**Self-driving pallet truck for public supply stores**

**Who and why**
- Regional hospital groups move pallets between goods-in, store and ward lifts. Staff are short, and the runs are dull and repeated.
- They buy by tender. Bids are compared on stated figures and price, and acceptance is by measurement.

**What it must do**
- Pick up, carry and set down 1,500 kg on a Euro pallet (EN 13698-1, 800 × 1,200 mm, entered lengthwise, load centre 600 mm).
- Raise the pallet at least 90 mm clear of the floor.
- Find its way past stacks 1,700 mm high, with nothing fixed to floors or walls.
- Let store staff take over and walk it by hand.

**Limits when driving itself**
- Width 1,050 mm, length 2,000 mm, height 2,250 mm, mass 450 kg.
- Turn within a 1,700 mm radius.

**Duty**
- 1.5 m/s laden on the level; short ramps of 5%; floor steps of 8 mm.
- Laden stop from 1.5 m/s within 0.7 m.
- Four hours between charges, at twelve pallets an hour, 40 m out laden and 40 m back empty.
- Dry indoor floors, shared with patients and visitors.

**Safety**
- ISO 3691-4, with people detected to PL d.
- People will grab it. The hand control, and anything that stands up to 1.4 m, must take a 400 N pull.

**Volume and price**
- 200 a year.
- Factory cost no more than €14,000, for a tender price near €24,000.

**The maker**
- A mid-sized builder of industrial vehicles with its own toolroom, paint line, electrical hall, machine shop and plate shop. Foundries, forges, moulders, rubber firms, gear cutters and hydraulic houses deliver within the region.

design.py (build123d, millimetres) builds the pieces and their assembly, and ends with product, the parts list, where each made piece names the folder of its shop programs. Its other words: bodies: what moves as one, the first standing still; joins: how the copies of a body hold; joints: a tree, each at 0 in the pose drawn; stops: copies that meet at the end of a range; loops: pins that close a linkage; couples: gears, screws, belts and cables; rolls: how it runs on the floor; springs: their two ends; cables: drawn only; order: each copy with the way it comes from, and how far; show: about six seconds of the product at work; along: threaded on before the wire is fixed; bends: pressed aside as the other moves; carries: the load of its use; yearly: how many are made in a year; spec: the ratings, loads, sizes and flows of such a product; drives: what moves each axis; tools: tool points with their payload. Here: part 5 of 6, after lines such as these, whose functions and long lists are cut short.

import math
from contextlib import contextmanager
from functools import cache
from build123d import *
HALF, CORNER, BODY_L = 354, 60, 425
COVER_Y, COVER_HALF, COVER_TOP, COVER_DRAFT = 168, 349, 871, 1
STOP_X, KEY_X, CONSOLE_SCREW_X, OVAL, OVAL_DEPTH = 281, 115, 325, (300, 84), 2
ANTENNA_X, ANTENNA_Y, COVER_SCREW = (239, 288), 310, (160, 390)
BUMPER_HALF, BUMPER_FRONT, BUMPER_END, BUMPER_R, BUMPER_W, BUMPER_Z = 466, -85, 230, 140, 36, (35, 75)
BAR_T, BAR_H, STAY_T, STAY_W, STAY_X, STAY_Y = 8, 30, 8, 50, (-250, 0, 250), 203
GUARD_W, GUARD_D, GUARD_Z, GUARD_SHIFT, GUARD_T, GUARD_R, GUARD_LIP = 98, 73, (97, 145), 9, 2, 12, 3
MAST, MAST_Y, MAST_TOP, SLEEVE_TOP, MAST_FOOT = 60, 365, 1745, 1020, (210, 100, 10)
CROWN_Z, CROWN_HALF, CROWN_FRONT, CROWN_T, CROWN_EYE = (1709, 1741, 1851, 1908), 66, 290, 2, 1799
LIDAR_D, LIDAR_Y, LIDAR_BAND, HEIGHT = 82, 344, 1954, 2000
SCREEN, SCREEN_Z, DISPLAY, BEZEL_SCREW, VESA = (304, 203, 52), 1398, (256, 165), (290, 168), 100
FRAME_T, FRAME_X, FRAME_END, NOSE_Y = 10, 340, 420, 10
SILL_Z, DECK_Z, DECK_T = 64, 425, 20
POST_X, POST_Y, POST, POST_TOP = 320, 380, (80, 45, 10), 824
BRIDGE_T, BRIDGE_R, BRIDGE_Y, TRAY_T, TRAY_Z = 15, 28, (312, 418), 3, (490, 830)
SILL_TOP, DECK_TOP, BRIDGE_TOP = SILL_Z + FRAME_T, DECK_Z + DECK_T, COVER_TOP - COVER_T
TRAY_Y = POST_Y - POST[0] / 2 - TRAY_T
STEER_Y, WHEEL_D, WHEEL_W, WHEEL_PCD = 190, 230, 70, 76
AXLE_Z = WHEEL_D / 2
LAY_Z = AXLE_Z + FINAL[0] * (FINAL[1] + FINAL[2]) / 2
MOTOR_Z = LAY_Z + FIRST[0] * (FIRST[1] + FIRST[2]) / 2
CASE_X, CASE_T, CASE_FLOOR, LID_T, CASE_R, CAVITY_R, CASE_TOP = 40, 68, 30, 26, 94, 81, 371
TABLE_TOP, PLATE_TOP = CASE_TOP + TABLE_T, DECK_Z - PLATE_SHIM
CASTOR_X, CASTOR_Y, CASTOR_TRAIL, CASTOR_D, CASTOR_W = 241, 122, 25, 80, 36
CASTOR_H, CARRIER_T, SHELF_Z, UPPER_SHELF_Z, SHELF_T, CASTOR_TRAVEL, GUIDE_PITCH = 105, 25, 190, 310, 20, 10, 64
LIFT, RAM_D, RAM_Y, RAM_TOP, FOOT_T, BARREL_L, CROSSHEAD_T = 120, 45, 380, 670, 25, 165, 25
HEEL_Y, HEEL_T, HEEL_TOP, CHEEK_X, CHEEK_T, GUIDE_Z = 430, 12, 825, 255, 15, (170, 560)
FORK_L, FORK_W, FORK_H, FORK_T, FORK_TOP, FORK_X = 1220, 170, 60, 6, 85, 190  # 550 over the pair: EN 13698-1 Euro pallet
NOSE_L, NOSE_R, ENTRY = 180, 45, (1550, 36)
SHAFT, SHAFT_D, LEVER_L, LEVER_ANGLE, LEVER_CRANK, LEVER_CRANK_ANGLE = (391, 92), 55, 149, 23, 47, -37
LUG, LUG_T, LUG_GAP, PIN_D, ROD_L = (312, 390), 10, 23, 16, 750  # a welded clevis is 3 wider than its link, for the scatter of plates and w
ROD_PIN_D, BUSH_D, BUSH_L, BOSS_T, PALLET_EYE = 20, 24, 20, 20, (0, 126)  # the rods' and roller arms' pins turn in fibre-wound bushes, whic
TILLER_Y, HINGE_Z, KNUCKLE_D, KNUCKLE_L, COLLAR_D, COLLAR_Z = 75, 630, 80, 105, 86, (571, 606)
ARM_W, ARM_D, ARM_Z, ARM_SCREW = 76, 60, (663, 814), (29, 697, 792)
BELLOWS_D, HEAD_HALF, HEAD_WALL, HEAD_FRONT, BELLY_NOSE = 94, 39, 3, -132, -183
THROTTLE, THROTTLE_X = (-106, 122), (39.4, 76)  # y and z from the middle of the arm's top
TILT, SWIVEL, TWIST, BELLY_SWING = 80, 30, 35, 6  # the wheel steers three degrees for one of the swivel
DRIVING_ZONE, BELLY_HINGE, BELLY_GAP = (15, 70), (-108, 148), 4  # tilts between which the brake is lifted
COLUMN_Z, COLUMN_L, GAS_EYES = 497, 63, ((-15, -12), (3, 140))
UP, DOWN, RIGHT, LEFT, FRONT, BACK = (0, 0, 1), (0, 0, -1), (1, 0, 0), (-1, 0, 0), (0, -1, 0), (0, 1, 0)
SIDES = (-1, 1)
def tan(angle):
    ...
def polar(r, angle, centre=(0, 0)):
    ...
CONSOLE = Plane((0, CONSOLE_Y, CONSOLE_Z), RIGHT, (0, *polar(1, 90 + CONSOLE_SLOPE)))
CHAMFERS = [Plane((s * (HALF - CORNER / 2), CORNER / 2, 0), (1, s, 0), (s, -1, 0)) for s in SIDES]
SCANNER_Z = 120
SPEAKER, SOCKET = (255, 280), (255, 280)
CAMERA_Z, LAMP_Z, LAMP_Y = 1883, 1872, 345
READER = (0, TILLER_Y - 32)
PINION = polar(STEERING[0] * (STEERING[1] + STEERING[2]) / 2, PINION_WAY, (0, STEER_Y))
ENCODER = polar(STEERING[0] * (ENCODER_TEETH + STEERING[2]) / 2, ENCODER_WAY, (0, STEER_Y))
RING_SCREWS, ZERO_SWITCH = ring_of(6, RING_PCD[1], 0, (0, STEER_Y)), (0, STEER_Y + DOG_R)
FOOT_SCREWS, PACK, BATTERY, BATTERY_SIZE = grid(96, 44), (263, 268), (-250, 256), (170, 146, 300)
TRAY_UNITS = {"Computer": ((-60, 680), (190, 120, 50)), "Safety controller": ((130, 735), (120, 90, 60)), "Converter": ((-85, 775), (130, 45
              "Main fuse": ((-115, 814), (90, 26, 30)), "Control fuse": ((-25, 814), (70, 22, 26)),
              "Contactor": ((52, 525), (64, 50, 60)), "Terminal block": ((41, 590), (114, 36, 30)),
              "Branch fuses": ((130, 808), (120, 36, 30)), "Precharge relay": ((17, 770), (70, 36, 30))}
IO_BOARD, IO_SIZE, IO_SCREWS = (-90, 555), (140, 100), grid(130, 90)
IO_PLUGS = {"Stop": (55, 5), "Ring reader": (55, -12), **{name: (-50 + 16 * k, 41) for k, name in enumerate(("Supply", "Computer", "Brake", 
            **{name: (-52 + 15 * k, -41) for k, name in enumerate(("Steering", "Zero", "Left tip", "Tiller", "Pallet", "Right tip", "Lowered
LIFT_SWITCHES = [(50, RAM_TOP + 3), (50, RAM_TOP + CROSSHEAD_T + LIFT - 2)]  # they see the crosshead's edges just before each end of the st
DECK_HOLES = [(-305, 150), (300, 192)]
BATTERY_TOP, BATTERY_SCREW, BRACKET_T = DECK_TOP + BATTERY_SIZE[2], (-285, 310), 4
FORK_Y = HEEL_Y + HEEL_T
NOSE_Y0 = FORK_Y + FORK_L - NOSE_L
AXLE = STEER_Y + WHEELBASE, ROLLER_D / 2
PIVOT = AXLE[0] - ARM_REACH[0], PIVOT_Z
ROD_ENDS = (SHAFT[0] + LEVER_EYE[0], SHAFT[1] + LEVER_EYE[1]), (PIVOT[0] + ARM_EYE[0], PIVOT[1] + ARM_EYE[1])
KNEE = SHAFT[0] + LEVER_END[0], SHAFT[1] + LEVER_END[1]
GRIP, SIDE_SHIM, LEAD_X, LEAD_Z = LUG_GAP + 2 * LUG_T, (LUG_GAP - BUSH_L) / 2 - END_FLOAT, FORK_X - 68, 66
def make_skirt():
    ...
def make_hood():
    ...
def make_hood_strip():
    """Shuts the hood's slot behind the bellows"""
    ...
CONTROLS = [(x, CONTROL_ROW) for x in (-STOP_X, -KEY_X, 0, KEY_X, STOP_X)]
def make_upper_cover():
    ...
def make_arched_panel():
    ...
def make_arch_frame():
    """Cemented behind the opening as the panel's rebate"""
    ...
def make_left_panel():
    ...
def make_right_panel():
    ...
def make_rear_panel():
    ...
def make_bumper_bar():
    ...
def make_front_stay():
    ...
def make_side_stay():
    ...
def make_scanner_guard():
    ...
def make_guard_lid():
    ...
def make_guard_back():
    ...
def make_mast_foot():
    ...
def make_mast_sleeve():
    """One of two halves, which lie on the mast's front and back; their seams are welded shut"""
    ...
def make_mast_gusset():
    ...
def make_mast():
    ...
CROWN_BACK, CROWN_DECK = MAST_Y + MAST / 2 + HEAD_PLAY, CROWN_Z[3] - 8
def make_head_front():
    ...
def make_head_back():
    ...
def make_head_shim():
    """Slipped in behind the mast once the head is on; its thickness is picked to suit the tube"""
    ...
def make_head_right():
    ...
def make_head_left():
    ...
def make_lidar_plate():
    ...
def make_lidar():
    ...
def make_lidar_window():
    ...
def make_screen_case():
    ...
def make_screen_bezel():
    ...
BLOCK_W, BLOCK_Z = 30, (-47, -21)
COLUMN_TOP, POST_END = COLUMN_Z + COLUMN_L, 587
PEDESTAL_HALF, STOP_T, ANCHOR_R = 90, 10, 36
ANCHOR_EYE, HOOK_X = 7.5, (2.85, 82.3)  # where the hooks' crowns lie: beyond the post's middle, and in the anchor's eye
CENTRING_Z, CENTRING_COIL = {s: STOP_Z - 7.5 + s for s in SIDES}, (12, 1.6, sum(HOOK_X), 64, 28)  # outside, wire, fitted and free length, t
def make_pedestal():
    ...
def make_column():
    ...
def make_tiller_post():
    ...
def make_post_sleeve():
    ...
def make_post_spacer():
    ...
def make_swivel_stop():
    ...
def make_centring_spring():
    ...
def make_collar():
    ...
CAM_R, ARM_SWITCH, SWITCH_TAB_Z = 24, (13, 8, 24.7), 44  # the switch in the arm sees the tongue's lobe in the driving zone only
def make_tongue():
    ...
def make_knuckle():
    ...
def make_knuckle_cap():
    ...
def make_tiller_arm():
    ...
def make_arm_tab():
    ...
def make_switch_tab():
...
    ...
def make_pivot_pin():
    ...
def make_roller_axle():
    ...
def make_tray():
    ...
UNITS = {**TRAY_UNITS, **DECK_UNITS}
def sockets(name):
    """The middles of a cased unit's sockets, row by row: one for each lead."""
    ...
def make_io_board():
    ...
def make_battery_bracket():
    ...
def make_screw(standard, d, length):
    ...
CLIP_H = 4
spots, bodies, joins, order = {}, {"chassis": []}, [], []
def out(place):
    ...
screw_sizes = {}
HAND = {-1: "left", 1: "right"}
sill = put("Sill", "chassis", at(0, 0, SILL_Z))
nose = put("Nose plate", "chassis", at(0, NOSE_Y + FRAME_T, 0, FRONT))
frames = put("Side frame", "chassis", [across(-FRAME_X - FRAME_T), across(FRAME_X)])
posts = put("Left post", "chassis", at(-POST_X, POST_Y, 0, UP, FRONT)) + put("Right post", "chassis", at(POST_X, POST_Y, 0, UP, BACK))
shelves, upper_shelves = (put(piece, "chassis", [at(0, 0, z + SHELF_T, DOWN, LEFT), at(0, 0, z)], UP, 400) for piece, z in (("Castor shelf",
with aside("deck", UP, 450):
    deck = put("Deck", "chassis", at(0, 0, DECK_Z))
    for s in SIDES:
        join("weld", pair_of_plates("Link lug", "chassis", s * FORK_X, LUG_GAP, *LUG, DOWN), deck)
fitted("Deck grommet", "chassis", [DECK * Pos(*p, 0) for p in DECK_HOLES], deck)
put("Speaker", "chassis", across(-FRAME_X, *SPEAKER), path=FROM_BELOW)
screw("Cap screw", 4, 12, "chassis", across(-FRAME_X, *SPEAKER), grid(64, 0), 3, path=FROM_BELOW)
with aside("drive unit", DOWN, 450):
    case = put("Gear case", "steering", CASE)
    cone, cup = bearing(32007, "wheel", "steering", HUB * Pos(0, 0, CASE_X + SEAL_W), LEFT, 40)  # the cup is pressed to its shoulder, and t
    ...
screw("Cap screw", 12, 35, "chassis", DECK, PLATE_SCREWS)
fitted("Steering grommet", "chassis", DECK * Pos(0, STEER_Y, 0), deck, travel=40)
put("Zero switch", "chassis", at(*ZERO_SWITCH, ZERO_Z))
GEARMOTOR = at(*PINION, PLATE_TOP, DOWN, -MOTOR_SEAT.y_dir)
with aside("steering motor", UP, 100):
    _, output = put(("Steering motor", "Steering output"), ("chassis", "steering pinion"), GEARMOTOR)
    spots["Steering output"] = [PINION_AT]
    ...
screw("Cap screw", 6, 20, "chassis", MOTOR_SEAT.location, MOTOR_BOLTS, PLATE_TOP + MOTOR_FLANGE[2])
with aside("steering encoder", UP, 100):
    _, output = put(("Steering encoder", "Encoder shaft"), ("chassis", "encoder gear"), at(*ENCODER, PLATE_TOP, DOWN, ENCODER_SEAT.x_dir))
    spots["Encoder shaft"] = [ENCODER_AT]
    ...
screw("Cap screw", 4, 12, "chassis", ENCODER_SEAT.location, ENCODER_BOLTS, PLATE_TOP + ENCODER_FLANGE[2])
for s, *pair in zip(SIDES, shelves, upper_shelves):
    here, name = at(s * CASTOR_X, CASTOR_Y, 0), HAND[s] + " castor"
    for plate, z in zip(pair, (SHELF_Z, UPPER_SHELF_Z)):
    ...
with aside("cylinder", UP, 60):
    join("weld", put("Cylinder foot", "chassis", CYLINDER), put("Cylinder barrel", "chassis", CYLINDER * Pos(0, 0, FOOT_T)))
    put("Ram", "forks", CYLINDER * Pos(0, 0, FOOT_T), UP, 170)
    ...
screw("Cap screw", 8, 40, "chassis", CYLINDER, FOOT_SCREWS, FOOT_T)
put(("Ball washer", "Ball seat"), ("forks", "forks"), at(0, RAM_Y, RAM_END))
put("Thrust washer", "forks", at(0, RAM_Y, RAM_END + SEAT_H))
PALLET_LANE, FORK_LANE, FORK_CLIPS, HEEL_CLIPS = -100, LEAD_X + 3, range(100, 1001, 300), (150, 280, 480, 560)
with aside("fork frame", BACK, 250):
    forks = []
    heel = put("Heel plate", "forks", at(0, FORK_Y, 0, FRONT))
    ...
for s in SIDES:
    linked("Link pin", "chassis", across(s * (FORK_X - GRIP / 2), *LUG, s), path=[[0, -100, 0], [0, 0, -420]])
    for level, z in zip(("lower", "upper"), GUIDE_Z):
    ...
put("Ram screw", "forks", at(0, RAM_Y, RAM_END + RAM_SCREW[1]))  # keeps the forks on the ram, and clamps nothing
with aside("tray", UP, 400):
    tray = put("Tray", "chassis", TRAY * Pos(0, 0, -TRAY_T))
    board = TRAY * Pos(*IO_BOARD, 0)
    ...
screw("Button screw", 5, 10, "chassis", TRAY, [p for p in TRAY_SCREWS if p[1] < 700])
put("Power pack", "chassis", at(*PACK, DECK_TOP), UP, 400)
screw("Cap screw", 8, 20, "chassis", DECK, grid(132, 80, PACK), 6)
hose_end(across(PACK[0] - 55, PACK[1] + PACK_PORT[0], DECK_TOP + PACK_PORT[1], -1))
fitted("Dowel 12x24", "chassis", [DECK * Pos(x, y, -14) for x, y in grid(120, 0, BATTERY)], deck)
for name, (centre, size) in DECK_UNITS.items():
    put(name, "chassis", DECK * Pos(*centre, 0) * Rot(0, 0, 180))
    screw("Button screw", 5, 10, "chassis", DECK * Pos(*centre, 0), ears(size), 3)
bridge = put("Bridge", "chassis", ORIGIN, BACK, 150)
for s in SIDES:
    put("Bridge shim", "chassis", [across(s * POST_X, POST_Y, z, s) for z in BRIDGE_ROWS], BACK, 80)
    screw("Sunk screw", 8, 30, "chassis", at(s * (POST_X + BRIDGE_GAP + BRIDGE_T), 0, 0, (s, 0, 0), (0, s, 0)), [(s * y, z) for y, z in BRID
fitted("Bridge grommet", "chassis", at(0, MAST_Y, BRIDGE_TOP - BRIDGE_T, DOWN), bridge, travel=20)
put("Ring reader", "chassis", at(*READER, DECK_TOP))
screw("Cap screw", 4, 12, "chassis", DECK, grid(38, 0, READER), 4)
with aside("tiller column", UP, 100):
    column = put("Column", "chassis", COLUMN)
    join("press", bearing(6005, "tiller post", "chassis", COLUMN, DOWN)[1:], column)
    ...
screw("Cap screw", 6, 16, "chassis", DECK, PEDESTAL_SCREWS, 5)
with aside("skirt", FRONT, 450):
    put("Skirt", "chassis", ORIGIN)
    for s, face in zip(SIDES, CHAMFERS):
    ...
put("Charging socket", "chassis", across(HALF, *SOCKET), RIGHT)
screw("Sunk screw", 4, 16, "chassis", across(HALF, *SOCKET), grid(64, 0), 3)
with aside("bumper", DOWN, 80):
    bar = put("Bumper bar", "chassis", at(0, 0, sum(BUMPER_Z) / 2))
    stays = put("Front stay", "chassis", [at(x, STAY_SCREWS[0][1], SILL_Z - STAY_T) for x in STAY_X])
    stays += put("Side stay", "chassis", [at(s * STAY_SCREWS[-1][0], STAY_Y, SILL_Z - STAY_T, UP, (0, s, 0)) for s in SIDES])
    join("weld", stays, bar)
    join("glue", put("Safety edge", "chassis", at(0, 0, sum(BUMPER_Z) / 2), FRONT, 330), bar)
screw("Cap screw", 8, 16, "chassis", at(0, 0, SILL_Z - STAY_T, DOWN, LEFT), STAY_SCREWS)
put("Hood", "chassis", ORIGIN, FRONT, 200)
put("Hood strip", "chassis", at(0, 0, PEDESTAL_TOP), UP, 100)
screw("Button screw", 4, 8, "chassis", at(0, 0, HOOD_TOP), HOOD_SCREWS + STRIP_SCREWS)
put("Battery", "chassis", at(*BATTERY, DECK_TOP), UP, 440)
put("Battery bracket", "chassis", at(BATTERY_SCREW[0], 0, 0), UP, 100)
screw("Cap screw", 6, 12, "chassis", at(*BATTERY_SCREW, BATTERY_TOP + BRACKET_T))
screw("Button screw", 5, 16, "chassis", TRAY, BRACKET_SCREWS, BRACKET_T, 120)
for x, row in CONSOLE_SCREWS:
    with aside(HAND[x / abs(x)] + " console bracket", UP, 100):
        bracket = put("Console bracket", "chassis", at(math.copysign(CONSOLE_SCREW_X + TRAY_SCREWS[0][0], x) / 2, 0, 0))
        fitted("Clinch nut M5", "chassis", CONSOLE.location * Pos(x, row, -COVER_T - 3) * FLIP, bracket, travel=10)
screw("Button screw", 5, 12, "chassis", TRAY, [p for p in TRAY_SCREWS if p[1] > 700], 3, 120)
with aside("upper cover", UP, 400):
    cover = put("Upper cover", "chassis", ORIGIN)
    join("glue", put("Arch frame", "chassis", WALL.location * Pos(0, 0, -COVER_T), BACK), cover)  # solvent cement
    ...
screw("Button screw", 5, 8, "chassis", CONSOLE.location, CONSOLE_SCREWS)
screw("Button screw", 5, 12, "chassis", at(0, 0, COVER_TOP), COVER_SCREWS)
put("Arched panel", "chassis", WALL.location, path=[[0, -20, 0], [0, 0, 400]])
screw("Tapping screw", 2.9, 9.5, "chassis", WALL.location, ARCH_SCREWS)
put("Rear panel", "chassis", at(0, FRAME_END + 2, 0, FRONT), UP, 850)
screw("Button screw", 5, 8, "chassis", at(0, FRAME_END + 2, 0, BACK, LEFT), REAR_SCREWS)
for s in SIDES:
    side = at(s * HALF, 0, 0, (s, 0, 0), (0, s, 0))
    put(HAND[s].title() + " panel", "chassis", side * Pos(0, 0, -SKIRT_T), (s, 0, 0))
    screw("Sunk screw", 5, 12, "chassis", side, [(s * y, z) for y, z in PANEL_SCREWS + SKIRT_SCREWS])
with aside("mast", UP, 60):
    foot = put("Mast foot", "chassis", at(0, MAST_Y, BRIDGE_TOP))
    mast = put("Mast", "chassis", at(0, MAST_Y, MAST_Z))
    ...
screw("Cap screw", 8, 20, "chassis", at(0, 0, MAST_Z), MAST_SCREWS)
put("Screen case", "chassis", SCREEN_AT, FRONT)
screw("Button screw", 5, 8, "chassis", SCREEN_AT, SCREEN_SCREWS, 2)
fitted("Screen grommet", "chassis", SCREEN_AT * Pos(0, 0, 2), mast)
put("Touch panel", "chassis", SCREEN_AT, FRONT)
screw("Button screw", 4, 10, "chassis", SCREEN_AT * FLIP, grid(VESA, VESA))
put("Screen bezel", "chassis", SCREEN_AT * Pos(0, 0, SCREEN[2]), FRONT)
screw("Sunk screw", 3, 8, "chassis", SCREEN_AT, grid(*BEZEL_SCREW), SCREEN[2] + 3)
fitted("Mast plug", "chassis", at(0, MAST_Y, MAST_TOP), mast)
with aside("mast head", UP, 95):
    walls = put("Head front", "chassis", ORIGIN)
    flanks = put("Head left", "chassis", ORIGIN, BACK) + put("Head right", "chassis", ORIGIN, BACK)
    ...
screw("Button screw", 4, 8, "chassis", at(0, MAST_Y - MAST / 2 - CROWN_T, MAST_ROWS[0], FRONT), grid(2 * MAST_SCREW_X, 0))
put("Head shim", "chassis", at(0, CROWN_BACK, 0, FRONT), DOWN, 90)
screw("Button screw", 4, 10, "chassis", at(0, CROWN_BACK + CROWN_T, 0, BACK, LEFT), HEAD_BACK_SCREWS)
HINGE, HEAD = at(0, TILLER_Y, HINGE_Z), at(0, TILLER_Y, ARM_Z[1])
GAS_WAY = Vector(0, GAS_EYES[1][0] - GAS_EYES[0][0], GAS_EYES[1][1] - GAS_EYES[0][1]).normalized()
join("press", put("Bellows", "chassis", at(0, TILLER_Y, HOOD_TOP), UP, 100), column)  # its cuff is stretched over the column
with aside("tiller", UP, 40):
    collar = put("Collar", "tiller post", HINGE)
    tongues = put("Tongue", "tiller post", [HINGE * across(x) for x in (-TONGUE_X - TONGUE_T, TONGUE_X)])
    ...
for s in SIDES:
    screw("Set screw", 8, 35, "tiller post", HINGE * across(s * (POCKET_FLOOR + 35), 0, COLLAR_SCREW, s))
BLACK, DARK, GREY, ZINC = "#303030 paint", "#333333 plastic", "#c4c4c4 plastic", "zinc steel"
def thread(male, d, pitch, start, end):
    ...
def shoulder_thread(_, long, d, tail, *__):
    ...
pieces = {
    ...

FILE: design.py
    "Pallet sensor": {"bought": "photoelectric sensor M12, 24 V, background suppression at 50 mm", "finish": "chrome", "material": "brass", "grams": 30, "threads": [thread(True, 12, 1, (0, 0, 0), (0, 0, HEEL_T - 0.5))]},
    "Arm switch": {"bought": "inductive safety sensor M8, 24 V, two outputs, PL d", "finish": "chrome", "material": "brass", "grams": 18, "threads": [thread(True, 8, 1, (0, 0, 0), (0, 0, SWITCH_TAB_Z + 4 - ARM_SWITCH[2]))]},
    "Spring anchor": {"bought": "spring anchor stud M5 x 20, with eye", "finish": "blackened steel", "material": "steel", "grams": 3, "threads": [thread(True, 5, 0.8, (0, 0, 0), (0, 0, 8))]},
    "Spring post": {"bought": "spring post M5 x 20, with groove", "finish": "blackened steel", "material": "steel", "grams": 3, "threads": [thread(True, 5, 0.8, (0, 0, 0), (0, 0, 8))]},
    "Magnet ring": {"bought": "encoder magnet ring 20 x 40", "finish": DARK, "material": "steel", "grams": 60},
    "Ring reader": {"bought": "absolute magnetic encoder read head 24 V, two channels, CANopen", "finish": DARK, "material": "aluminium", "grams": 35},
    "Shoulder screw": {"bought": "shoulder screw ISO 7379 20 x 200, M16", "finish": "blackened steel", "material": "steel", "grams": 600, "threads": [shoulder_thread(*CASTOR_PIN)]},
    "Ram screw": {"bought": "shoulder screw ISO 7379 12 x 35, M10", "finish": "blackened steel", "material": "steel", "grams": 55, "threads": [shoulder_thread(*RAM_SCREW)]},
    "Lock nut M16": {"bought": "ISO4035 M16"},
    "Lock washer": {"bought": "wedge lock washer M16, 17 x 25.4 x 3.4", "finish": ZINC, "material": "steel", "grams": 7},
    "Post nut": {"bought": "ISO4035 M24x1.5"},
    "Pin clip": {"bought": "DIN6799 12"},
    "Standoff": {"bought": "STANDOFF M3x12"},
    "Clinch nut M4": {"bought": "CLINCH M4"},
    "Clinch nut M5": {"bought": "CLINCH M5"},
    "Deck grommet": {"bought": "rubber sleeve grommet 30 x 20", "finish": "black rubber", "material": "rubber EPDM", "grams": 5},
    "Steering grommet": {"bought": "rubber sleeve grommet 70 x 32", "finish": "black rubber", "material": "rubber EPDM", "grams": 18},
    "Table grommet": {"bought": "rubber sleeve grommet 60 x 17", "finish": "black rubber", "material": "rubber EPDM", "grams": 9},
    "Heel grommet": {"bought": "rubber sleeve grommet 14 x 12", "finish": "black rubber", "material": "rubber EPDM", "grams": 1.5},
    "Bridge grommet": {"bought": "rubber sleeve grommet 44 x 15", "finish": "black rubber", "material": "rubber EPDM", "grams": 4},
    "Grip grommet": {"bought": "rubber sleeve grommet 10 x 15", "finish": "black rubber", "material": "rubber EPDM", "grams": 1},
    "Screen grommet": {"bought": "rubber sleeve grommet 25 x 7", "finish": "black rubber", "material": "rubber EPDM", "grams": 2},
    "Mast plug": {"bought": "ribbed tube insert 60 x 60 x 5, open for cables", "finish": "black plastic", "material": "LDPE", "grams": 12},
    "Cable clip": {"bought": "self-adhesive cable clip for 4 mm", "finish": "black plastic", "material": "PA6", "grams": 0.5},
    "Dowel 6x20": {"bought": "ISO2338 6x20"},
    "Dowel 4x70": {"bought": "ISO2338 4x70"},
    "Dowel 10x24": {"bought": "ISO2338 10x24"},
    "Dowel 12x24": {"bought": "ISO2338 12x24"},
    "Dowel 8x20": {"bought": "hardened dowel pin ISO 8734 8 x 20", "finish": "steel", "material": "steel", "grams": 8},
    "Dowel 8x32": {"bought": "ISO2338 8x32"},
    "Dowel 8x75": {"bought": "ISO2338 8x75"},
    "Dowel 12x100": {"bought": "ISO2338 12x100"},
    "Spring pin 2x14": {"bought": "spring pin ISO 8752 2 x 14", "finish": "blackened steel", "material": "spring steel", "grams": 0.2},
    "Spring pin 5x36": {"bought": "spring pin ISO 8752 5 x 36", "finish": "blackened steel", "material": "spring steel", "grams": 4},
    "Spring pin 5x32": {"bought": "spring pin ISO 8752 5 x 32", "finish": "blackened steel", "material": "spring steel", "grams": 3},
    "Spring pin 6x55": {"bought": "spring pin ISO 8752 6 x 55", "finish": "blackened steel", "material": "spring steel", "grams": 8},
    "Bush 16x20": {"bought": "bronze-backed PTFE bush 16 x 18 x 20, maintenance-free", "finish": "bronze", "material": "phosphor bronze", "grams": 8},
    "Bush 20x20": {"bought": "fibre-wound bush with PTFE liner 20 x 24 x 20, maintenance-free, 140 MPa", "finish": DARK, "material": "phenolic laminate", "grams": 5},
    "Bush 12x20": {"bought": "wrapped bronze bush 12 x 14 x 20", "finish": "bronze", "material": "phosphor bronze", "grams": 6},
    "Bush 20x15": {"bought": "fibre-wound bush with PTFE liner 20 x 24 x 15, maintenance-free, 140 MPa", "finish": DARK, "material": "phenolic laminate", "grams": 4},
    "GE 25 inner ring": {"bought": "spherical plain bearing GE 25 UK, 25 x 42 x 20, PTFE lined, 51 kN", "finish": "chrome", "material": "steel", "grams": 60},
    "GE 25 outer ring": {"bought": "spherical plain bearing GE 25 UK, 25 x 42 x 20, PTFE lined, 51 kN", "finish": "steel", "material": "steel", "grams": 55},
    "Plate shim": {"bought": "shim washer DIN 988 13 x 19, picked from 0.2 to 2 thick", "finish": "steel", "material": "steel", "grams": 1.2},
    "Link pin shims": {"bought": "shim washers DIN 988 16 x 22, a pack picked to suit", "finish": "steel", "material": "steel", "grams": 4},
    "Rod pin shims": {"bought": "shim washers DIN 988 20 x 28, a pack picked to suit", "finish": "steel", "material": "steel", "grams": 6},
    "Link pin side shims": {"bought": "shim washer DIN 988 16 x 22, picked from 0.2 to 2 thick", "finish": "steel", "material": "steel", "grams": 1.7},
    "Rod pin side shims": {"bought": "shim washer DIN 988 20 x 28, picked from 0.2 to 2 thick", "finish": "steel", "material": "steel", "grams": 2.8},
    "Pivot shims": {"bought": "shim and support washers DIN 988 20 x 28, a pack picked to suit", "finish": "steel", "material": "steel", "grams": 11},
    "Shaft shims": {"bought": "shim washers DIN 988 25 x 35, a pack picked to suit", "finish": "steel", "material": "steel", "grams": 6},
    "Guide shims": {"bought": "shim washers 17 x 44 for the track roller, a pack picked to suit", "finish": "steel", "material": "steel", "grams": 23},
    "Wheel key": {"bought": "parallel key DIN 6885 A 8 x 7 x 25, 42CrMo4", "finish": "steel", "material": "steel", "grams": 10},
    "Lay key": {"bought": "parallel key DIN 6885 A 6 x 6 x 14, 42CrMo4", "finish": "steel", "material": "steel", "grams": 4},
    "Pinion key": {"bought": "parallel key DIN 6885 A 5 x 5 x 16", "finish": "steel", "material": "steel", "grams": 3},
    "Encoder key": {"bought": "parallel key DIN 6885 A 3 x 3 x 14", "finish": "steel", "material": "steel", "grams": 1},
    "Steering key": {"bought": "parallel key DIN 6885 A 6 x 6 x 32", "finish": "steel", "material": "steel", "grams": 9},
}
for name, (standard, d, length) in screw_sizes.items():
    pieces[name] = {"bought": f"{standard} {name.split()[-1]}", "finish": "blackened steel"}


def joint(name, on, moves, point, axis=RIGHT, kind="hinge", **more):
    return {"name": name, "type": kind, "on": on, "moves": moves, "at": list(point), "axis": list(axis), **more}


GAS_FOOT, GAS_HEAD = ((0, TILLER_Y + y, HINGE_Z + z) for y, z in GAS_EYES)
joints = [
    joint("steer", "chassis", "steering", (0, STEER_Y, TABLE_TOP + 14), UP, range=[-90, 90]),
    joint("drive", "steering", "wheel", (0, STEER_Y, AXLE_Z)),
    joint("lift", "chassis", "forks", (0, RAM_Y, GLAND_Z), UP, "slide", range=[0, LIFT]),
    joint("lay shaft", "steering", "lay shaft", (LID_X, STEER_Y, LAY_Z)),
    joint("motor rotor", "steering", "motor rotor", (0, STEER_Y, MOTOR_Z)),
    joint("steering pinion", "chassis", "steering pinion", (*PINION, PLATE_TOP), UP),
    joint("encoder gear", "chassis", "encoder gear", (*ENCODER, PLATE_TOP), UP),
    joint("cross shaft", "forks", "levers", (0, *SHAFT)),
    joint("tiller swivel", "chassis", "tiller post", (0, TILLER_Y, COLUMN_Z), UP, range=[-SWIVEL, SWIVEL]),
    joint("tiller", "tiller post", "tiller", (0, TILLER_Y, HINGE_Z), range=[0, TILT], holds_by="hand"),  # let go, the gas spring stands it upright
    joint("gas spring eye", "tiller post", "gas spring rod", GAS_FOOT),
    joint("gas spring", "gas spring rod", "gas spring tube", GAS_FOOT, GAS_WAY, "slide"),
    joint("throttle", "tiller", "throttle", (0, TILLER_Y + THROTTLE[0], ARM_Z[1] + THROTTLE[1]), range=[-TWIST, TWIST], holds_by="hand"),  # let go, its sensor's spring centres it
    joint("belly button", "tiller", "belly button", (0, TILLER_Y + BELLY_HINGE[0], ARM_Z[1] + BELLY_HINGE[1]), range=[0, BELLY_SWING]),
]
loops = [{"between": ["gas spring tube", "tiller"], "at": GAS_HEAD, "axis": RIGHT}]
stops = [{"joint": "lift", "at": 0, "between": ["Ram-1", "Cylinder foot-1"]}, {"joint": "lift", "at": LIFT, "between": ["Ram-1", "Gland-1"]},
         *[{"joint": "tiller", "at": end, "between": ["Knuckle-1", "Tongue-1"]} for end in (0, TILT)],
         {"joint": "belly button", "at": 0, "between": ["Spring pin 2x14-1", "Head shell left-1"]},
         {"joint": "belly button", "at": BELLY_SWING, "between": ["Belly button-1", "Head shell left-1"]},
         *[{"joint": "throttle", "at": s * TWIST, "between": ["Throttle-1", "Head shell left-1"]} for s in SIDES],
         *[{"joint": "tiller swivel", "at": s * SWIVEL, "between": ["Swivel stop-1", stop]} for s, stop in zip(SIDES, swivel_stops)]]
springs = [{"copy": "Belly spring-1", "from": ["tiller", [0, TILLER_Y + BELLY_SPRING[1], ARM_Z[1] + BELLY_SPRING[2]]], "to": ["belly button", [0, TILLER_Y + BELLY_SPRING[0], ARM_Z[1] + BELLY_SPRING[2]]]}]
for k, s in enumerate(SIDES, 1):
    springs.append({"copy": f"Centring spring-{k}", "from": ["chassis", [s * HOOK_X[1], TILLER_Y + ANCHOR_R, CENTRING_Z[s]]],
                    "to": ["tiller post", [-s * HOOK_X[0], TILLER_Y + ANCHOR_R, CENTRING_Z[s]]]})
wheels = [["drive", "Drive tyre-1"]]
for k, s in enumerate(SIDES, 1):
    hand, x, cx = HAND[s], s * FORK_X, s * CASTOR_X
    castor = hand + " castor"
    joints += [
        joint(hand + " link", "levers", hand + " link", (x, *KNEE)),
        joint(hand + " push rod", "levers", hand + " push rod", (x, *ROD_ENDS[0])),
        joint(hand + " roller arm", "forks", hand + " roller arm", (x, *PIVOT)),
        joint(hand + " load roller", hand + " roller arm", hand + " load roller", (x, *AXLE)),
        joint(hand + " entry roller", "forks", hand + " entry roller", (x, *ENTRY)),
        *[joint(f"{hand} {level} guide roller", "forks", f"{hand} {level} guide roller", (s * (CHEEK_X + CHEEK_T + 22), POST_Y, z)) for level, z in zip(("lower", "upper"), GUIDE_Z)],
        joint(castor + " spring", "chassis", castor, (cx, CASTOR_Y, SHELF_Z), UP, "slide", range=[0, CASTOR_TRAVEL]),
        joint(castor + " swivel", castor, castor + " fork", (cx, CASTOR_Y, CASTOR_H - 10), UP),
        joint(castor + " wheel", castor + " fork", castor + " wheel", (cx, CASTOR_Y + CASTOR_TRAIL, CASTOR_D / 2)),
    ]
    loops += [{"between": [hand + " link", "chassis"], "at": [x, *LUG], "axis": RIGHT}, {"between": [hand + " push rod", hand + " roller arm"], "at": [x, *ROD_ENDS[1]], "axis": RIGHT}]
    stops += [{"joint": castor + " spring", "at": 0, "between": [f"Shoulder screw-{2 * k}", f"Upper shelf-{k}"]},
              {"joint": castor + " spring", "at": CASTOR_TRAVEL, "between": [f"Castor carrier-{k}", f"Hex screw M16x70-{k}"]}]
    springs.append({"copy": f"Castor spring-{k}", "from": ["chassis", [cx, CASTOR_Y, SHELF_Z]], "to": [castor, [cx, CASTOR_Y, CASTOR_H + CARRIER_T]]})
    wheels += [[hand + " load roller", f"Roller tyre-{k}"], [castor + " wheel", f"Castor wheel-{k}"]]

# ---------------------------------------------------------------- cables
# Each is threaded with its crimp contacts bare, and they are pushed into the keyed plug afterwards
BEND = 3.5  # diameters


def corners(d, way):
    """(body, point) along a lead: a socket (point, way out), corners and a socket; a body's name among them hands the lead on."""
    body, points = "chassis", []
    for item in way:
        if isinstance(item, str):
            body = item
        elif len(item) == 3:
            points.append((body, Vector(item)))
        else:
            stub = [(body, Vector(item[0])), (body, Vector(item[0]) + Vector(item[1]) * (BEND * d + 1))]
            points += stub[::-1] if points else stub
    return points


def lead(d, finish, *way):
    points = corners(d, way)
    ways = [(b - a).normalized() for (_, a), (_, b) in zip(points, points[1:])]
    through = [(*points[0], ways[0])]
    for (body, point), before, after in zip(points[1:], ways, ways[1:]):
        half, r = before.get_angle(after) / 2, BEND * d
        if half < 3:
            through.append((body, point, (before + after).normalized()))
            continue
        crown = point + (after - before).normalized() * (r / math.cos(math.radians(half)) - r)
        through += [(body, point - before * r * tan(half), before), *[(body, crown, (before + after).normalized())] * (half > 20), (body, point + after * r * tan(half), after)]
    through.append((*points[-1], ways[-1]))
    return {"d": d, "finish": finish, "through": [[body, [round(v, 2) for v in point], [round(v, 3) for v in aim]] for body, point, aim in through]}


def plug(name, k, beside=0):
    """Socket k of a cased unit."""
    ((x, y), size), (along, edge) = UNITS[name], sockets(name)[k]
    if name in TRAY_UNITS:
        return (x + along + beside, TRAY_Y - size[2], y + edge), FRONT
    return (x - along + beside, y - edge + 6, DECK_TOP + size[2] - 4), BACK


def io(name, beside=0):
    return (IO_BOARD[0] + IO_PLUGS[name][0] + beside, TRAY_Y + TRAY_T - 13.6, IO_BOARD[1] + IO_PLUGS[name][1]), FRONT


def cell(k):
    """The battery's poles: plus, minus, charging plus and minus, data."""
    return (BATTERY[0] + BATTERY_SIZE[0] / 2 + 10, BATTERY[1] - (20, 54, 24, 50, 37)[k], BATTERY_TOP - (34, 34, 52, 52, 38)[k]), RIGHT


def switch(k, side):
    """The plug in the side of a console switch's contact block."""
    x, row = CONTROLS[k]
    return CONSOLE.from_local_coords((x + side * BLOCK_W / 2, row, sum(BLOCK_Z) / 2 - OVAL_DEPTH * (abs(x) < OVAL[0] / 2))), (side, 0, 0)


def scanner(s):
    face = CHAMFERS[s > 0]
    return face.from_local_coords((s * GUARD_SHIFT, SCANNER_Z - 6, GUARD_T)), -face.z_dir


def head_plug(name, beside=0):
    y, z = HEAD_PLUGS[name]
    return (HEAD_BOARD_X + 1.6, TILLER_Y + y + beside, ARM_Z[1] + z), RIGHT


def horn_key():
    return KEY_DECK.from_local_coords((13, HORN_KEY[1], -HEAD_WALL - 4)) + Vector(0, TILLER_Y, ARM_Z[1]), RIGHT


def in_wing(s, k):
    """From a wing's key through the grip's root into the head."""
    seam, (above, along) = HEAD * GRIP_PLANE.location, KEY_WAY[0]
    tail, lane = seam * pod_top(s).location * Pos(*WING_KEYS[k], -WING_KEY_L), along + 1.2 - 2.4 * k
    return "tiller", (tail.position, -Vector(out(tail))), *[tuple((seam * Pos(s * x, lane, z)).position) for x, z in ((HEAD_HALF + 22, above), (HEAD_HALF - 16, above))]


def in_mast(x, y, top):
    """A lane of the mast, from top down through the bridge."""
    return (x, MAST_Y + y, top), (x, MAST_Y + y, BRIDGE_TOP - 6)

def in_deck(centre, x, y):
    """A lane of a hole in the deck, upward."""
    return (centre[0] + x, centre[1] + y, DECK_Z - 2), (centre[0] + x, centre[1] + y, DECK_TOP + 2)


def in_ring(x, y, top):
    """From the motor's gland up through the slewing ring, standing free as far as top, so that it has length to twist."""
    return "steering", ((x, STEER_Y + y, MOTOR_Z + 72), UP), "chassis", (x, STEER_Y + y, top)


def on_pack(y, z):
    """A terminal of the power pack's starting relay."""
    return (PACK[0] - 20, PACK[1] - y, DECK_TOP + z), LEFT


def on_gearmotor(x):
    return (GEARMOTOR * Pos(x, 40, -168)).position, Plane(GEARMOTOR).y_dir


def on_charger(y, z):
    return (HALF - 45, SOCKET[0] + y, SOCKET[1] + z), LEFT


def in_fork(s):
    """From the tip sensor through the clips of fork and heel plate, and in a loop of slack to the back of the tray."""
    x, lane, under, face = s * LEAD_X, s * FORK_LANE, FORK_TOP - FORK_T, HEEL_Y - CLIP_H
    return ("forks", ((s * FORK_X, FORK_Y + FORK_L - 45.5, under + TIP_Z), FRONT), (s * (FORK_X - 30), ENTRY[0] + 30, under - 7), (lane, NOSE_Y0 - 10, under - CLIP_H),
            (lane, FORK_Y + 70, under - CLIP_H), (x, FORK_Y + 15, LEAD_Z - 2), (x, face, LEAD_Z - 2), *lift_loop(x))


def lift_loop(x):
    return (x, HEEL_Y - CLIP_H, HEEL_CLIPS[-1] + 20), "chassis", (x, POST_Y0 + 6, 780), (x, POST_Y0 + 6, TRAY_Z[0] - 8)


def in_tiller(x):
    """From under the post, through it and round the hinge's pin, with a wave of slack in the arm."""
    y = TILLER_Y
    return ((x, y, DECK_TOP + 3), "tiller post", (x, y, POST_END - 15), (x, y + 39, HINGE_Z - 31), (x, y + 22, HINGE_Z - 2), "tiller", (x, y + 21, HINGE_Z + 42),
            (x + 24, y + 19 + x / 2, HINGE_Z + 75), (x - 22, y + 19 + x / 2, HINGE_Z + 120), (x, y + 16, HINGE_Z + 155))


RED, LEAD, SIGNAL = "red rubber", "black rubber", "grey rubber"
LIFT_SWITCH_PLUGS = [((x, TRAY_Y - 33.5, z), FRONT) for x, z in LIFT_SWITCHES]
# Rails
#   48 V, battery, 70 A fuse (10 mm2): contactor, terminal block; traction driver 50 A, limited to 80 A from the supply. The pump and full traction never run together
#   traction phases, 10 mm2 of fine strands on a terminal each: the motor takes 30 A rated and 75 A peak (3 and 7.5 A/mm2), and the driver's I2t limit guards it and them
#   48 V through the branch fuses, a lead for each pole: pump 25 A on 30 A and 4 mm2; steering driver 12 A on 20 A and 2.5 mm2
#   48 V charging, 23 A on 30 A and 4 mm2: socket to the battery's charging port, which is dead until a charger is seen. The pilot contacts bar driving
#   48 V before the contactor, through the 10 A control fuse (1.5 mm2): the middle mushroom (power off) and the converter, 4 A; the precharge relay,
#   which fills the drivers' capacitors with 1 A before the contactor closes
#   24 V, converter, 8 A behind its 10 A fuse: computer with lidar, camera and screen 2.2 A; safety controller with scanners and coils 1 A; IO board 3 A;
#   the drivers' logic 0.4 A, in their CAN leads
# Drivers and inputs
#   traction motor and its encoder: traction driver, through the slewing ring, in a loop that takes the twist. Brake: IO board; it closes without power
#   steering motor and its encoder: steering driver. Zero switch: IO board
#   pump relay, lowering valve, lamps and speaker: IO board outputs. Lift switches, tip sensors and pallet sensor: IO board inputs
#   throttle and keys: tiller board. CAN joins computer, drivers, battery, ring reader and both boards
#   When a step stops the truck as it drives itself, the computer backs it off by 300 and runs it up at 0.3 m/s
#   stop buttons, scanners, safety edge, start and mode switches, arm switch, belly switch, charging pilot, wheel speed (from the driver's encoder output)
#   and steering angle (absolute encoder, checked against the steering driver's encoder output): safety controller, which picks the scanners' fields by speed
#   and angle, and allows 0.3 m/s forks first and 0.5 m/s toward a driver at the tiller
#   A scanner's warning field or the arm switch has the drives ramp down, and then cuts their torque and the feed of brake, pump relay and valve.
#   A scanner's protective field cuts that feed at once, and the traction drive helps the brake, to 2.5 m/s2 in all, until the truck stands.
#   The belly switch does neither. If its opening contact breaks while the truck is driven by hand toward the driver, the safety controller keeps torque and the
#   brake's feed on, whatever the arm switch and the scanners then say, and sets the traction driver's emergency reverse input: the driver stops at peak torque
#   (0.12 m, laden) and backs away, forks first. The controller watches that move: the wheel must have reversed in 0.6 s, and keeps under 0.3 m/s. When the button
#   comes out, after 0.5 m, or if the move goes wrong, it cuts torque and brakes. With the button in, the truck may be driven forks first only, at 0.3 m/s.
#   A stop button or the edge cuts torque and brakes at once, and drops the contactor too. The console's leads have slack to lift the cover and unplug them
cables = [
    lead(12, LEAD, ((PACK[0] - 79 - BONDED_T, PACK[1] + PACK_PORT[0], DECK_TOP + PACK_PORT[1]), LEFT), (134, 325, 484), ((PORT_X + BONDED_T + 24, RAM_Y, DECK_TOP + FOOT_T / 2), RIGHT)),  # hose, power pack to cylinder
    lead(8, RED, cell(0), (-126, 247, 740), plug("Main fuse", 0)),  # battery plus
    lead(8, RED, plug("Main fuse", 1), (3, 248, 582), plug("Contactor", 0)),  # fuse to contactor
    lead(8, RED, plug("Contactor", 1), (52, 248, 544), plug("Terminal block", 7)),  # contactor to terminal block
    lead(8, LEAD, cell(1), plug("Terminal block", 0)),  # battery minus
    lead(8, RED, plug("Terminal block", 9), (80, 208, 571), (200, 199, 527), plug("Traction driver", 3)),  # traction supply, plus
    lead(8, LEAD, plug("Terminal block", 4), (74, 219, 546), (190, 201, 506), plug("Traction driver", 4)),  # traction supply, minus
    lead(8, RED, plug("Terminal block", 8), (114, 251, 718), plug("Branch fuses", 4)),  # terminal block to the branch fuses
    lead(8, LEAD, *in_ring(*polar(4.8, 0, (12, 0)), 670), plug("Traction driver", 8)),  # traction motor, U, 10 mm2
    lead(8, LEAD, *in_ring(*polar(4.8, 120, (12, 0)), 690), (138, 193, 572), plug("Traction driver", 7)),  # traction motor, V, 10 mm2
    lead(8, LEAD, *in_ring(*polar(4.8, 240, (12, 0)), 710), (149, 190, 573), plug("Traction driver", 6)),  # traction motor, W, 10 mm2
    lead(6, SIGNAL, *in_ring(-12, 0, 700), (60, 183, 689), (199, 186, 560), plug("Traction driver", 5)),  # traction encoder
    lead(4, LEAD, "steering", ((MOTOR_TAIL - 24, STEER_Y + BRAKE_D / 2, MOTOR_Z), BACK), (-52, 269, 355), (0, STEER_Y + 14, CASE_TOP - 2), (0, STEER_Y + 14, CASE_TOP + 20), "chassis", (0, STEER_Y + 14, 690), (-81, 283, 620), io("Brake")),  # brake
    lead(7, SIGNAL, ((0, MAST_Y - MAST / 2 - 16, SCREEN_Z + 4), BACK), *in_mast(0, -9, SCREEN_Z - 60), (1, 352, 850), (4, 322, 824), (-12, 262, 696), plug("Computer", 7)),  # screen
    lead(6, SIGNAL, ((0, LIDAR_Y, CROWN_DECK - 10), DOWN), (22, 350, 1826), (22, 361, 1780), *in_mast(12, 2, MAST_TOP - 4), (9, 266, 771), plug("Computer", 8)),  # lidar
    lead(5, SIGNAL, ((0, CROWN_FRONT, CAMERA_Z), BACK), (-22, 343, 1830), (-22, 360, 1780), *in_mast(-12, 2, MAST_TOP - 4), (16, 234, 765), plug("Computer", 6)),  # camera
    lead(3, SIGNAL, ((-CROWN_HALF, LAMP_Y, LAMP_Z), RIGHT), (-32, 364, 1820), (-20, 375, 1776), *in_mast(-6, 13, MAST_TOP - 4), (-39, 291, 813), (-73, 267, 624), io("Lamps", -1.5)),  # left lamp
    lead(3, SIGNAL, ((CROWN_HALF, LAMP_Y, LAMP_Z), LEFT), (32, 364, 1820), (20, 375, 1776), *in_mast(6, 13, MAST_TOP - 4), (32, 322, 824), (12, 254, 643), io("Lamps", 1.5)),  # right lamp
    lead(6, RED, plug("Branch fuses", 3), (156, 269, 791), on_pack(66, 266)),  # pump, plus
    lead(6, LEAD, plug("Terminal block", 3), (92, 227, 628), on_pack(54, 250)),  # pump, minus
    lead(6, RED, on_charger(-10, -3), (287, 237, 299), *in_deck(DECK_HOLES[1], -8, 0), (158, 215, 705), plug("Branch fuses", 2)),  # charging socket, plus
    lead(6, RED, plug("Branch fuses", 0), (7, 259, 757), cell(2)),  # charging fuse to battery
    lead(6, LEAD, on_charger(10, -3), (287, 255, 299), *in_deck(DECK_HOLES[1], -2.5, 7.5), (172, 215, 556), cell(3)),  # charging socket, minus
    lead(7, LEAD, on_gearmotor(-6), (-10, 214, 529), plug("Steering driver", 0)),  # steering motor
    lead(5, RED, plug("Branch fuses", 1), (-155, 183, 508), plug("Steering driver", 2)),  # steering supply, plus
    lead(5, LEAD, plug("Terminal block", 1), (-175, 164, 491), plug("Steering driver", 3)),  # steering supply, minus
    lead(5, SIGNAL, on_gearmotor(6), (-78, 195, 469), plug("Steering driver", 1)),  # steering motor's encoder
    lead(5, SIGNAL, ((*ENCODER, PLATE_TOP + 58), UP), (-17, 258, 600), plug("Safety controller", 0)),  # absolute steering encoder
    lead(5, SIGNAL, io("Tiller"), (-9, 98, 450), *in_tiller(-2.6), head_plug("Lead")),  # tiller: 24 V and CAN
    lead(4, SIGNAL, plug("Safety controller", 1), (90, 260, 689), (35, 171, 481), *in_tiller(2.8), (4, 89, 791), head_plug("Safety")),  # tiller: arm switch and belly switch
    lead(3, SIGNAL, "tiller", ((ARM_SWITCH[0], TILLER_Y + ARM_SWITCH[1], HINGE_Z + ARM_SWITCH[2] + 40), UP), (13, 60, 816), head_plug("Arm")),  # arm switch
    lead(5, SIGNAL, scanner(-1), (-337, 63, 330), *in_deck(DECK_HOLES[0], 0, -6), (-142, 181, 499), plug("Safety controller", 6)),  # left scanner
    lead(5, SIGNAL, scanner(1), (301, 186, 185), *in_deck(DECK_HOLES[1], -2.5, -7.5), (215, 200, 579), plug("Safety controller", 5)),  # right scanner
    lead(5, RED, plug("Converter", 2), (-128, 277, 626), io("Supply")),  # 24 V to the IO board
    lead(5, RED, plug("Converter", 3), (-96, 268, 648), plug("Computer", 2)),  # 24 V to the computer
    lead(5, RED, plug("Converter", 4), (69, 258, 736), plug("Safety controller", 12)),  # 24 V to the safety controller
    lead(4, RED, plug("Main fuse", 2), (-73, 292, 811), plug("Control fuse", 0)),  # main fuse to control fuse
    lead(4, RED, plug("Control fuse", 1), (1, 264, 753), (34, 236, 700), switch(2, 1)),  # control fuse to the power switch
    lead(4, RED, switch(2, -1), (-50, 226, 690), plug("Converter", 1)),  # power switch to converter
    lead(4, LEAD, plug("Terminal block", 2), (-46, 255, 649), plug("Converter", 0)),  # converter's return
    lead(4, RED, plug("Control fuse", 2), (3, 288, 777), plug("Precharge relay", 0)),  # control fuse to the precharge relay
    lead(4, RED, plug("Precharge relay", 1), (31, 278, 709), plug("Terminal block", 6)),  # precharge relay to terminal block
    lead(3, SIGNAL, plug("Safety controller", 13), (94, 265, 736), plug("Precharge relay", 2)),  # precharge coil
    lead(4, LEAD, on_pack(66, 232), (106, 212, 638), io("Pump")),  # pump relay
    lead(4, LEAD, ((PACK[0] + 20, PACK[1] - 70, DECK_TOP + 157), UP), (133, 203, 621), io("Valve")),  # lowering valve
    lead(4, SIGNAL, ((BUMPER_HALF - BUMPER_W, STAY_Y, BUMPER_Z[0] + 3), LEFT), (306, 201, 53), (304, 194, 110), *in_deck(DECK_HOLES[1], 7, -5), (244, 211, 610), plug("Safety controller", 11)),  # safety edge
    lead(3, SIGNAL, on_charger(0, 10), (298, 244, 315), *in_deck(DECK_HOLES[1], 7, 5), (208, 212, 594), plug("Safety controller", 4)),  # charging pilot
    lead(4, SIGNAL, switch(0, 1), (-109, 203, 720), (-120, 200, 680), plug("Safety controller", 14)),  # left stop button
    lead(4, SIGNAL, switch(4, -1), (212, 200, 676), (200, 192, 640), (188, 221, 673), plug("Safety controller", 17)),  # right stop button
    lead(4, SIGNAL, switch(1, 1), (-40, 196, 700), (125, 249, 728), plug("Safety controller", 15)),  # mode switch
    lead(4, SIGNAL, switch(3, 1), (170, 196, 680), plug("Safety controller", 16)),  # start switch
    lead(4, SIGNAL, plug("Safety controller", 7), (80, 264, 697), ((TRAY_UNITS["Contactor"][0][0] + 19, TRAY_Y - 30, 545), RIGHT)),  # contactor coil
    lead(5, SIGNAL, plug("Safety controller", 3), (190, 195, 630), plug("Traction driver", 2)),  # traction safe torque off and emergency reverse
    lead(4, SIGNAL, plug("Traction driver", 1), (202, 202, 607), plug("Safety controller", 10)),  # wheel speed, from the driver's encoder output
    lead(5, SIGNAL, plug("Safety controller", 2), (93, 248, 676), (-148, 194, 516), plug("Steering driver", 4)),  # steering safe torque off, and the driver's encoder output
    lead(4, SIGNAL, plug("Safety controller", 8), (105, 236, 697), io("Stop")),  # stop contact for brake, pump and valve
    lead(4, SIGNAL, plug("Safety controller", 9), (16, 207, 650), plug("Computer", 5)),  # safety controller to computer
    lead(4, SIGNAL, plug("Computer", 9), (158, 192, 481), plug("Traction driver", 0)),  # CAN and 24 V, computer to traction driver
    lead(4, SIGNAL, plug("Computer", 1), (-123, 272, 603), io("Computer")),  # CAN, computer to IO board
    lead(4, SIGNAL, io("Steering"), (-161, 184, 497), plug("Steering driver", 5)),  # CAN and 24 V, IO board to steering driver
    lead(4, SIGNAL, cell(4), (-136, 227, 691), plug("Computer", 0)),  # CAN, battery to computer
    lead(4, SIGNAL, *in_fork(-1), (-116, 311, 487), io("Left tip")),  # left tip sensor
    lead(4, SIGNAL, *in_fork(1), (-1, 312, 495), io("Right tip")),  # right tip sensor
    lead(4, SIGNAL, "forks", ((PALLET_EYE[0], FORK_Y - 45.5, PALLET_EYE[1]), FRONT), (-11, 381, 139), (PALLET_LANE, HEEL_Y - CLIP_H, HEEL_CLIPS[1] - 30), *lift_loop(PALLET_LANE), (-89, 311, 487), io("Pallet")),  # pallet sensor
    lead(3, SIGNAL, ((28 - FRAME_X, *SPEAKER), RIGHT), *in_deck(DECK_HOLES[0], 0, 6), (-167, 180, 501), io("Speaker")),  # speaker
    lead(3, SIGNAL, ((*ZERO_SWITCH, ZERO_Z + 45), UP), (-108, 308, 507), io("Zero")),  # zero switch
    lead(3, SIGNAL, ((READER[0] - 11, READER[1], DECK_TOP + 15), LEFT), (-33, 107, 486), io("Ring reader")),  # ring reader
    lead(3, SIGNAL, LIFT_SWITCH_PLUGS[0], (44, 292, 641), io("Lowered")),  # lowered switch
    lead(3, SIGNAL, LIFT_SWITCH_PLUGS[1], (7, 280, 633), io("Raised")),  # raised switch
    lead(3, LEAD, ((ANTENNA_X[0], ANTENNA_Y, COVER_TOP - 14), DOWN), (143, 267, 792), plug("Computer", 3)),  # antenna
    lead(3, LEAD, ((ANTENNA_X[1], ANTENNA_Y, COVER_TOP - 14), DOWN), (174, 271, 777), plug("Computer", 4)),  # antenna
    lead(2, SIGNAL, "tiller", horn_key(), (19, -6, 940), head_plug("Keys", -4)),  # horn key
    lead(2, SIGNAL, *in_wing(-1, 0), (-1, 48, 877), (6, -1, 927), head_plug("Keys", -2)),  # left raise key
    lead(2, SIGNAL, *in_wing(-1, 1), (-11, 11, 886), (4, -3, 951), head_plug("Keys", 0)),  # left lower key
    lead(2, SIGNAL, *in_wing(1, 0), (12, 57, 896), (-9, -3, 929), head_plug("Keys", 2)),  # right raise key
    lead(2, SIGNAL, *in_wing(1, 1), (19, 50, 893), (1, 17, 937), head_plug("Keys", 4)),  # right lower key
]


def copies(name, piece):
    return [place * piece for place in spots[name]]


def screws(name):
    return copies(name, make_screw(*screw_sizes[name]))


if __name__ == "__main__":
    assembly = Compound(children=[
        *copies("Sill", make_sill()),  # Sill
        *copies("Nose plate", make_nose_plate()),  # Nose plate
        *copies("Side frame", make_side_frame()),  # Side frame
        *copies("Left post", make_left_post()),  # Left post
        *copies("Right post", make_right_post()),  # Right post
        *copies("Castor shelf", make_castor_shelf()),  # Castor shelf
        *copies("Upper shelf", make_upper_shelf()),  # Upper shelf
        *copies("Deck", make_deck()),  # Deck
        *copies("Link lug", make_link_lug()),  # Link lug
        *copies("Heel plate", make_heel_plate()),  # Heel plate
        *copies("Heel rib", make_heel_rib()),  # Heel rib
        *copies("Cheek", make_cheek()),  # Cheek
        *copies("Crosshead", make_crosshead()),  # Crosshead
        *copies("Crosshead gusset", make_crosshead_gusset()),  # Crosshead gusset
        *copies("Fork rib", make_fork_rib()),  # Fork rib
        *copies("Pivot boss", make_pivot_boss()),  # Pivot boss
        *copies("Nose top", make_nose_top()),  # Nose top
        *copies("Entry lug", make_entry_lug()),  # Entry lug
        *copies("Cross shaft", make_cross_shaft()),  # Cross shaft
        *copies("Lever", make_lever()),  # Lever
        *copies("Link", make_link()),  # Link
        *copies("Arm tie", make_arm_tie()),  # Arm tie
        *copies("Trunnion", make_trunnion()),  # Trunnion
        *copies("Roller arm", make_roller_arm()),  # Roller arm
        *copies("Cylinder foot", make_cylinder_foot()),  # Cylinder foot
        *copies("Cylinder barrel", make_cylinder_barrel()),  # Cylinder barrel
        *copies("Castor carrier", make_castor_carrier()),  # Castor carrier
        *copies("Fork", make_fork()),  # Fork
        *copies("Steering plate", make_steering_plate()),  # Steering plate
        *copies("Bridge", make_bridge()),  # Bridge
        *copies("Pedestal", make_pedestal()),  # Pedestal
        *copies("Front stay", make_front_stay()),  # Front stay
        *copies("Side stay", make_side_stay()),  # Side stay
        *copies("Nose band", make_nose_band()),  # Nose band
        *copies("Bumper bar", make_bumper_bar()),  # Bumper bar
        *copies("Mast foot", make_mast_foot()),  # Mast foot
        *copies("Mast sleeve", make_mast_sleeve()),  # Mast sleeve
        *copies("Mast gusset", make_mast_gusset()),  # Mast gusset
        *copies("Mast", make_mast()),  # Mast
        *copies("Skirt", make_skirt()),  # Skirt
        *copies("Left panel", make_left_panel()),  # Left panel
        *copies("Right panel", make_right_panel()),  # Right panel
        *copies("Collar", make_collar()),  # Collar
        *copies("Tongue", make_tongue()),  # Tongue
        *copies("Knuckle", make_knuckle()),  # Knuckle
        *copies("Knuckle cap", make_knuckle_cap()),  # Knuckle cap
        *copies("Tiller arm", make_tiller_arm()),  # Tiller arm
        *copies("Arm tab", make_arm_tab()),  # Arm tab
        *copies("Switch tab", make_switch_tab()),  # Switch tab
        *copies("Lidar plate", make_lidar_plate()),  # Lidar plate
        *copies("Rear panel", make_rear_panel()),  # Rear panel
        *copies("Scanner guard", make_scanner_guard()),  # Scanner guard
        *copies("Guard lid", make_guard_lid()),  # Guard lid
        *copies("Guard back", make_guard_back()),  # Guard back
        *copies("Head front", make_head_front()),  # Head front
        *copies("Head back", make_head_back()),  # Head back
        *copies("Head left", make_head_left()),  # Head left
        *copies("Head right", make_head_right()),  # Head right
        *copies("Head shim", make_head_shim()),  # Head shim
        *copies("Arm cover", make_arm_cover()),  # Arm cover
        *copies("Console bracket", make_console_bracket()),  # Console bracket
        *copies("Battery bracket", make_battery_bracket()),  # Battery bracket
        *copies("Throttle shaft", make_throttle_shaft()),  # Throttle shaft
        *copies("Grip plate", make_grip_plate()),  # Grip plate
        *copies("Grip backing", make_grip_backing()),  # Grip backing
        *copies("Swivel stop", make_swivel_stop()),  # Swivel stop
        *copies("Hood", make_hood()),  # Hood
        *copies("Hood strip", make_hood_strip()),  # Hood strip
        *copies("Upper cover", make_upper_cover()),  # Upper cover
        *copies("Arched panel", make_arched_panel()),  # Arched panel
        *copies("Arch frame", make_arch_frame()),  # Arch frame
        *copies("Tray", make_tray()),  # Tray
        *copies("Screen case", make_screen_case()),  # Screen case
        *copies("Screen bezel", make_screen_bezel()),  # Screen bezel
        *copies("Gear case", make_gear_case()),  # Gear case
        *copies("Gear lid", make_gear_lid()),  # Gear lid
        *copies("Column", make_column()),  # Column
        *copies("Wheel shaft", make_wheel_shaft()),  # Wheel shaft
        *copies("Link pin", make_link_pin()),  # Link pin
        *copies("Rod pin", make_rod_pin()),  # Rod pin
        *copies("Pivot pin", make_pivot_pin()),  # Pivot pin
        *copies("Roller axle", make_roller_axle()),  # Roller axle
        *copies("Journal", make_journal()),  # Journal
        *copies("Tiller post", make_tiller_post()),  # Tiller post
        *copies("Final gear", make_final_gear()),  # Final gear
        *copies("First gear", make_first_gear()),  # First gear
        *copies("Lay shaft", make_lay_shaft()),  # Lay shaft
        *copies("Motor pinion", make_motor_pinion()),  # Motor pinion
        *copies("Steering pinion", make_steering_pinion()),  # Steering pinion
        *copies("Turntable", make_turntable()),  # Turntable
        *copies("Push rod", make_push_rod()),  # Push rod
        *copies("Ram", make_ram()),  # Ram
        *copies("Gland", make_gland()),  # Gland
        *copies("Gear spacer", make_gear_spacer()),  # Gear spacer
        *copies("End washer", make_end_washer()),  # End washer
        *copies("Pinion washer", make_pinion_washer()),  # Pinion washer
        *copies("Bearing spacer", make_bearing_spacer()),  # Bearing spacer
        *copies("Post sleeve", make_post_sleeve()),  # Post sleeve
        *copies("Post spacer", make_post_spacer()),  # Post spacer
        *copies("Encoder gear", make_encoder_gear()),  # Encoder gear
        *copies("Entry roller", make_entry_roller()),  # Entry roller
        *copies("Bellows", make_bellows()),  # Bellows
        *copies("Head shell left", make_head_shell_left()),  # Head shell left
        *copies("Head shell right", make_head_shell_right()),  # Head shell right
        *copies("Grip shell A", make_grip_shell_a()),  # Grip shell A
        *copies("Grip shell B", make_grip_shell_b()),  # Grip shell B
        *copies("Grip base A", make_grip_base_a()),  # Grip base A
        *copies("Grip base B", make_grip_base_b()),  # Grip base B
        *copies("Throttle", make_throttle()),  # Throttle
        *copies("Belly button", make_belly_button()),  # Belly button
        *copies("Castor spring", make_castor_spring()),  # Castor spring
        *copies("Belly spring", make_belly_spring()),  # Belly spring
        *copies("Centring spring", make_centring_spring()),  # Centring spring
        *copies("IO board", make_io_board()),  # IO board
        *copies("Tiller board", make_tiller_board()),  # Tiller board
        *copies("Bearing housing", make_bearing_housing()),  # Bearing housing
        *copies("Trunnion sleeve", make_trunnion_sleeve()),  # Trunnion sleeve
        *copies("Encoder washer", make_encoder_washer()),  # Encoder washer
        *copies("Bridge shim", make_bridge_shim()),  # Bridge shim
        *copies("Traction motor", make_traction_motor()),  # Traction motor
        *copies("Traction rotor", make_traction_rotor()),  # Traction rotor
        *copies("Brake", make_brake()),  # Brake
        *copies("Brake disc", make_brake_disc()),  # Brake disc

        *copies("Wheel centre", make_wheel_centre()),  # Wheel centre
        *copies("Drive tyre", make_drive_tyre()),  # Drive tyre
        *copies("Slewing inner ring", make_slewing_inner()),  # Slewing inner ring
        *copies("Slewing outer ring", make_slewing_outer()),  # Slewing outer ring
        *copies("Steering motor", make_steering_motor()),  # Steering motor
        *copies("Steering output", make_steering_output()),  # Steering output
        *copies("Steering encoder", make_steering_encoder()),  # Steering encoder
        *copies("Encoder shaft", make_encoder_shaft()),  # Encoder shaft
        *copies("Castor plate", make_castor_plate()),  # Castor plate
        *copies("Castor fork", make_castor_fork()),  # Castor fork
        *copies("Castor wheel", make_castor_wheel()),  # Castor wheel
        *copies("Load roller", make_load_roller()),  # Load roller
        *copies("Roller tyre", make_roller_tyre()),  # Roller tyre
        *copies("Guide hub", make_guide_hub()),  # Guide hub
        *copies("Guide roller", make_guide_roller()),  # Guide roller
        *copies("Gas spring rod", make_gas_rod()),  # Gas spring rod
        *copies("Gas spring tube", make_gas_tube()),  # Gas spring tube
        *copies("Throttle sensor", make_throttle_sensor()),  # Throttle sensor
        *copies("Throttle rotor", make_throttle_rotor()),  # Throttle rotor
        *copies("Belly switch", make_belly_switch()),  # Belly switch
        *copies("Switch lever", make_switch_lever()),  # Switch lever
        *copies("Lidar", make_lidar()),  # Lidar
        *copies("Lidar window", make_lidar_window()),  # Lidar window
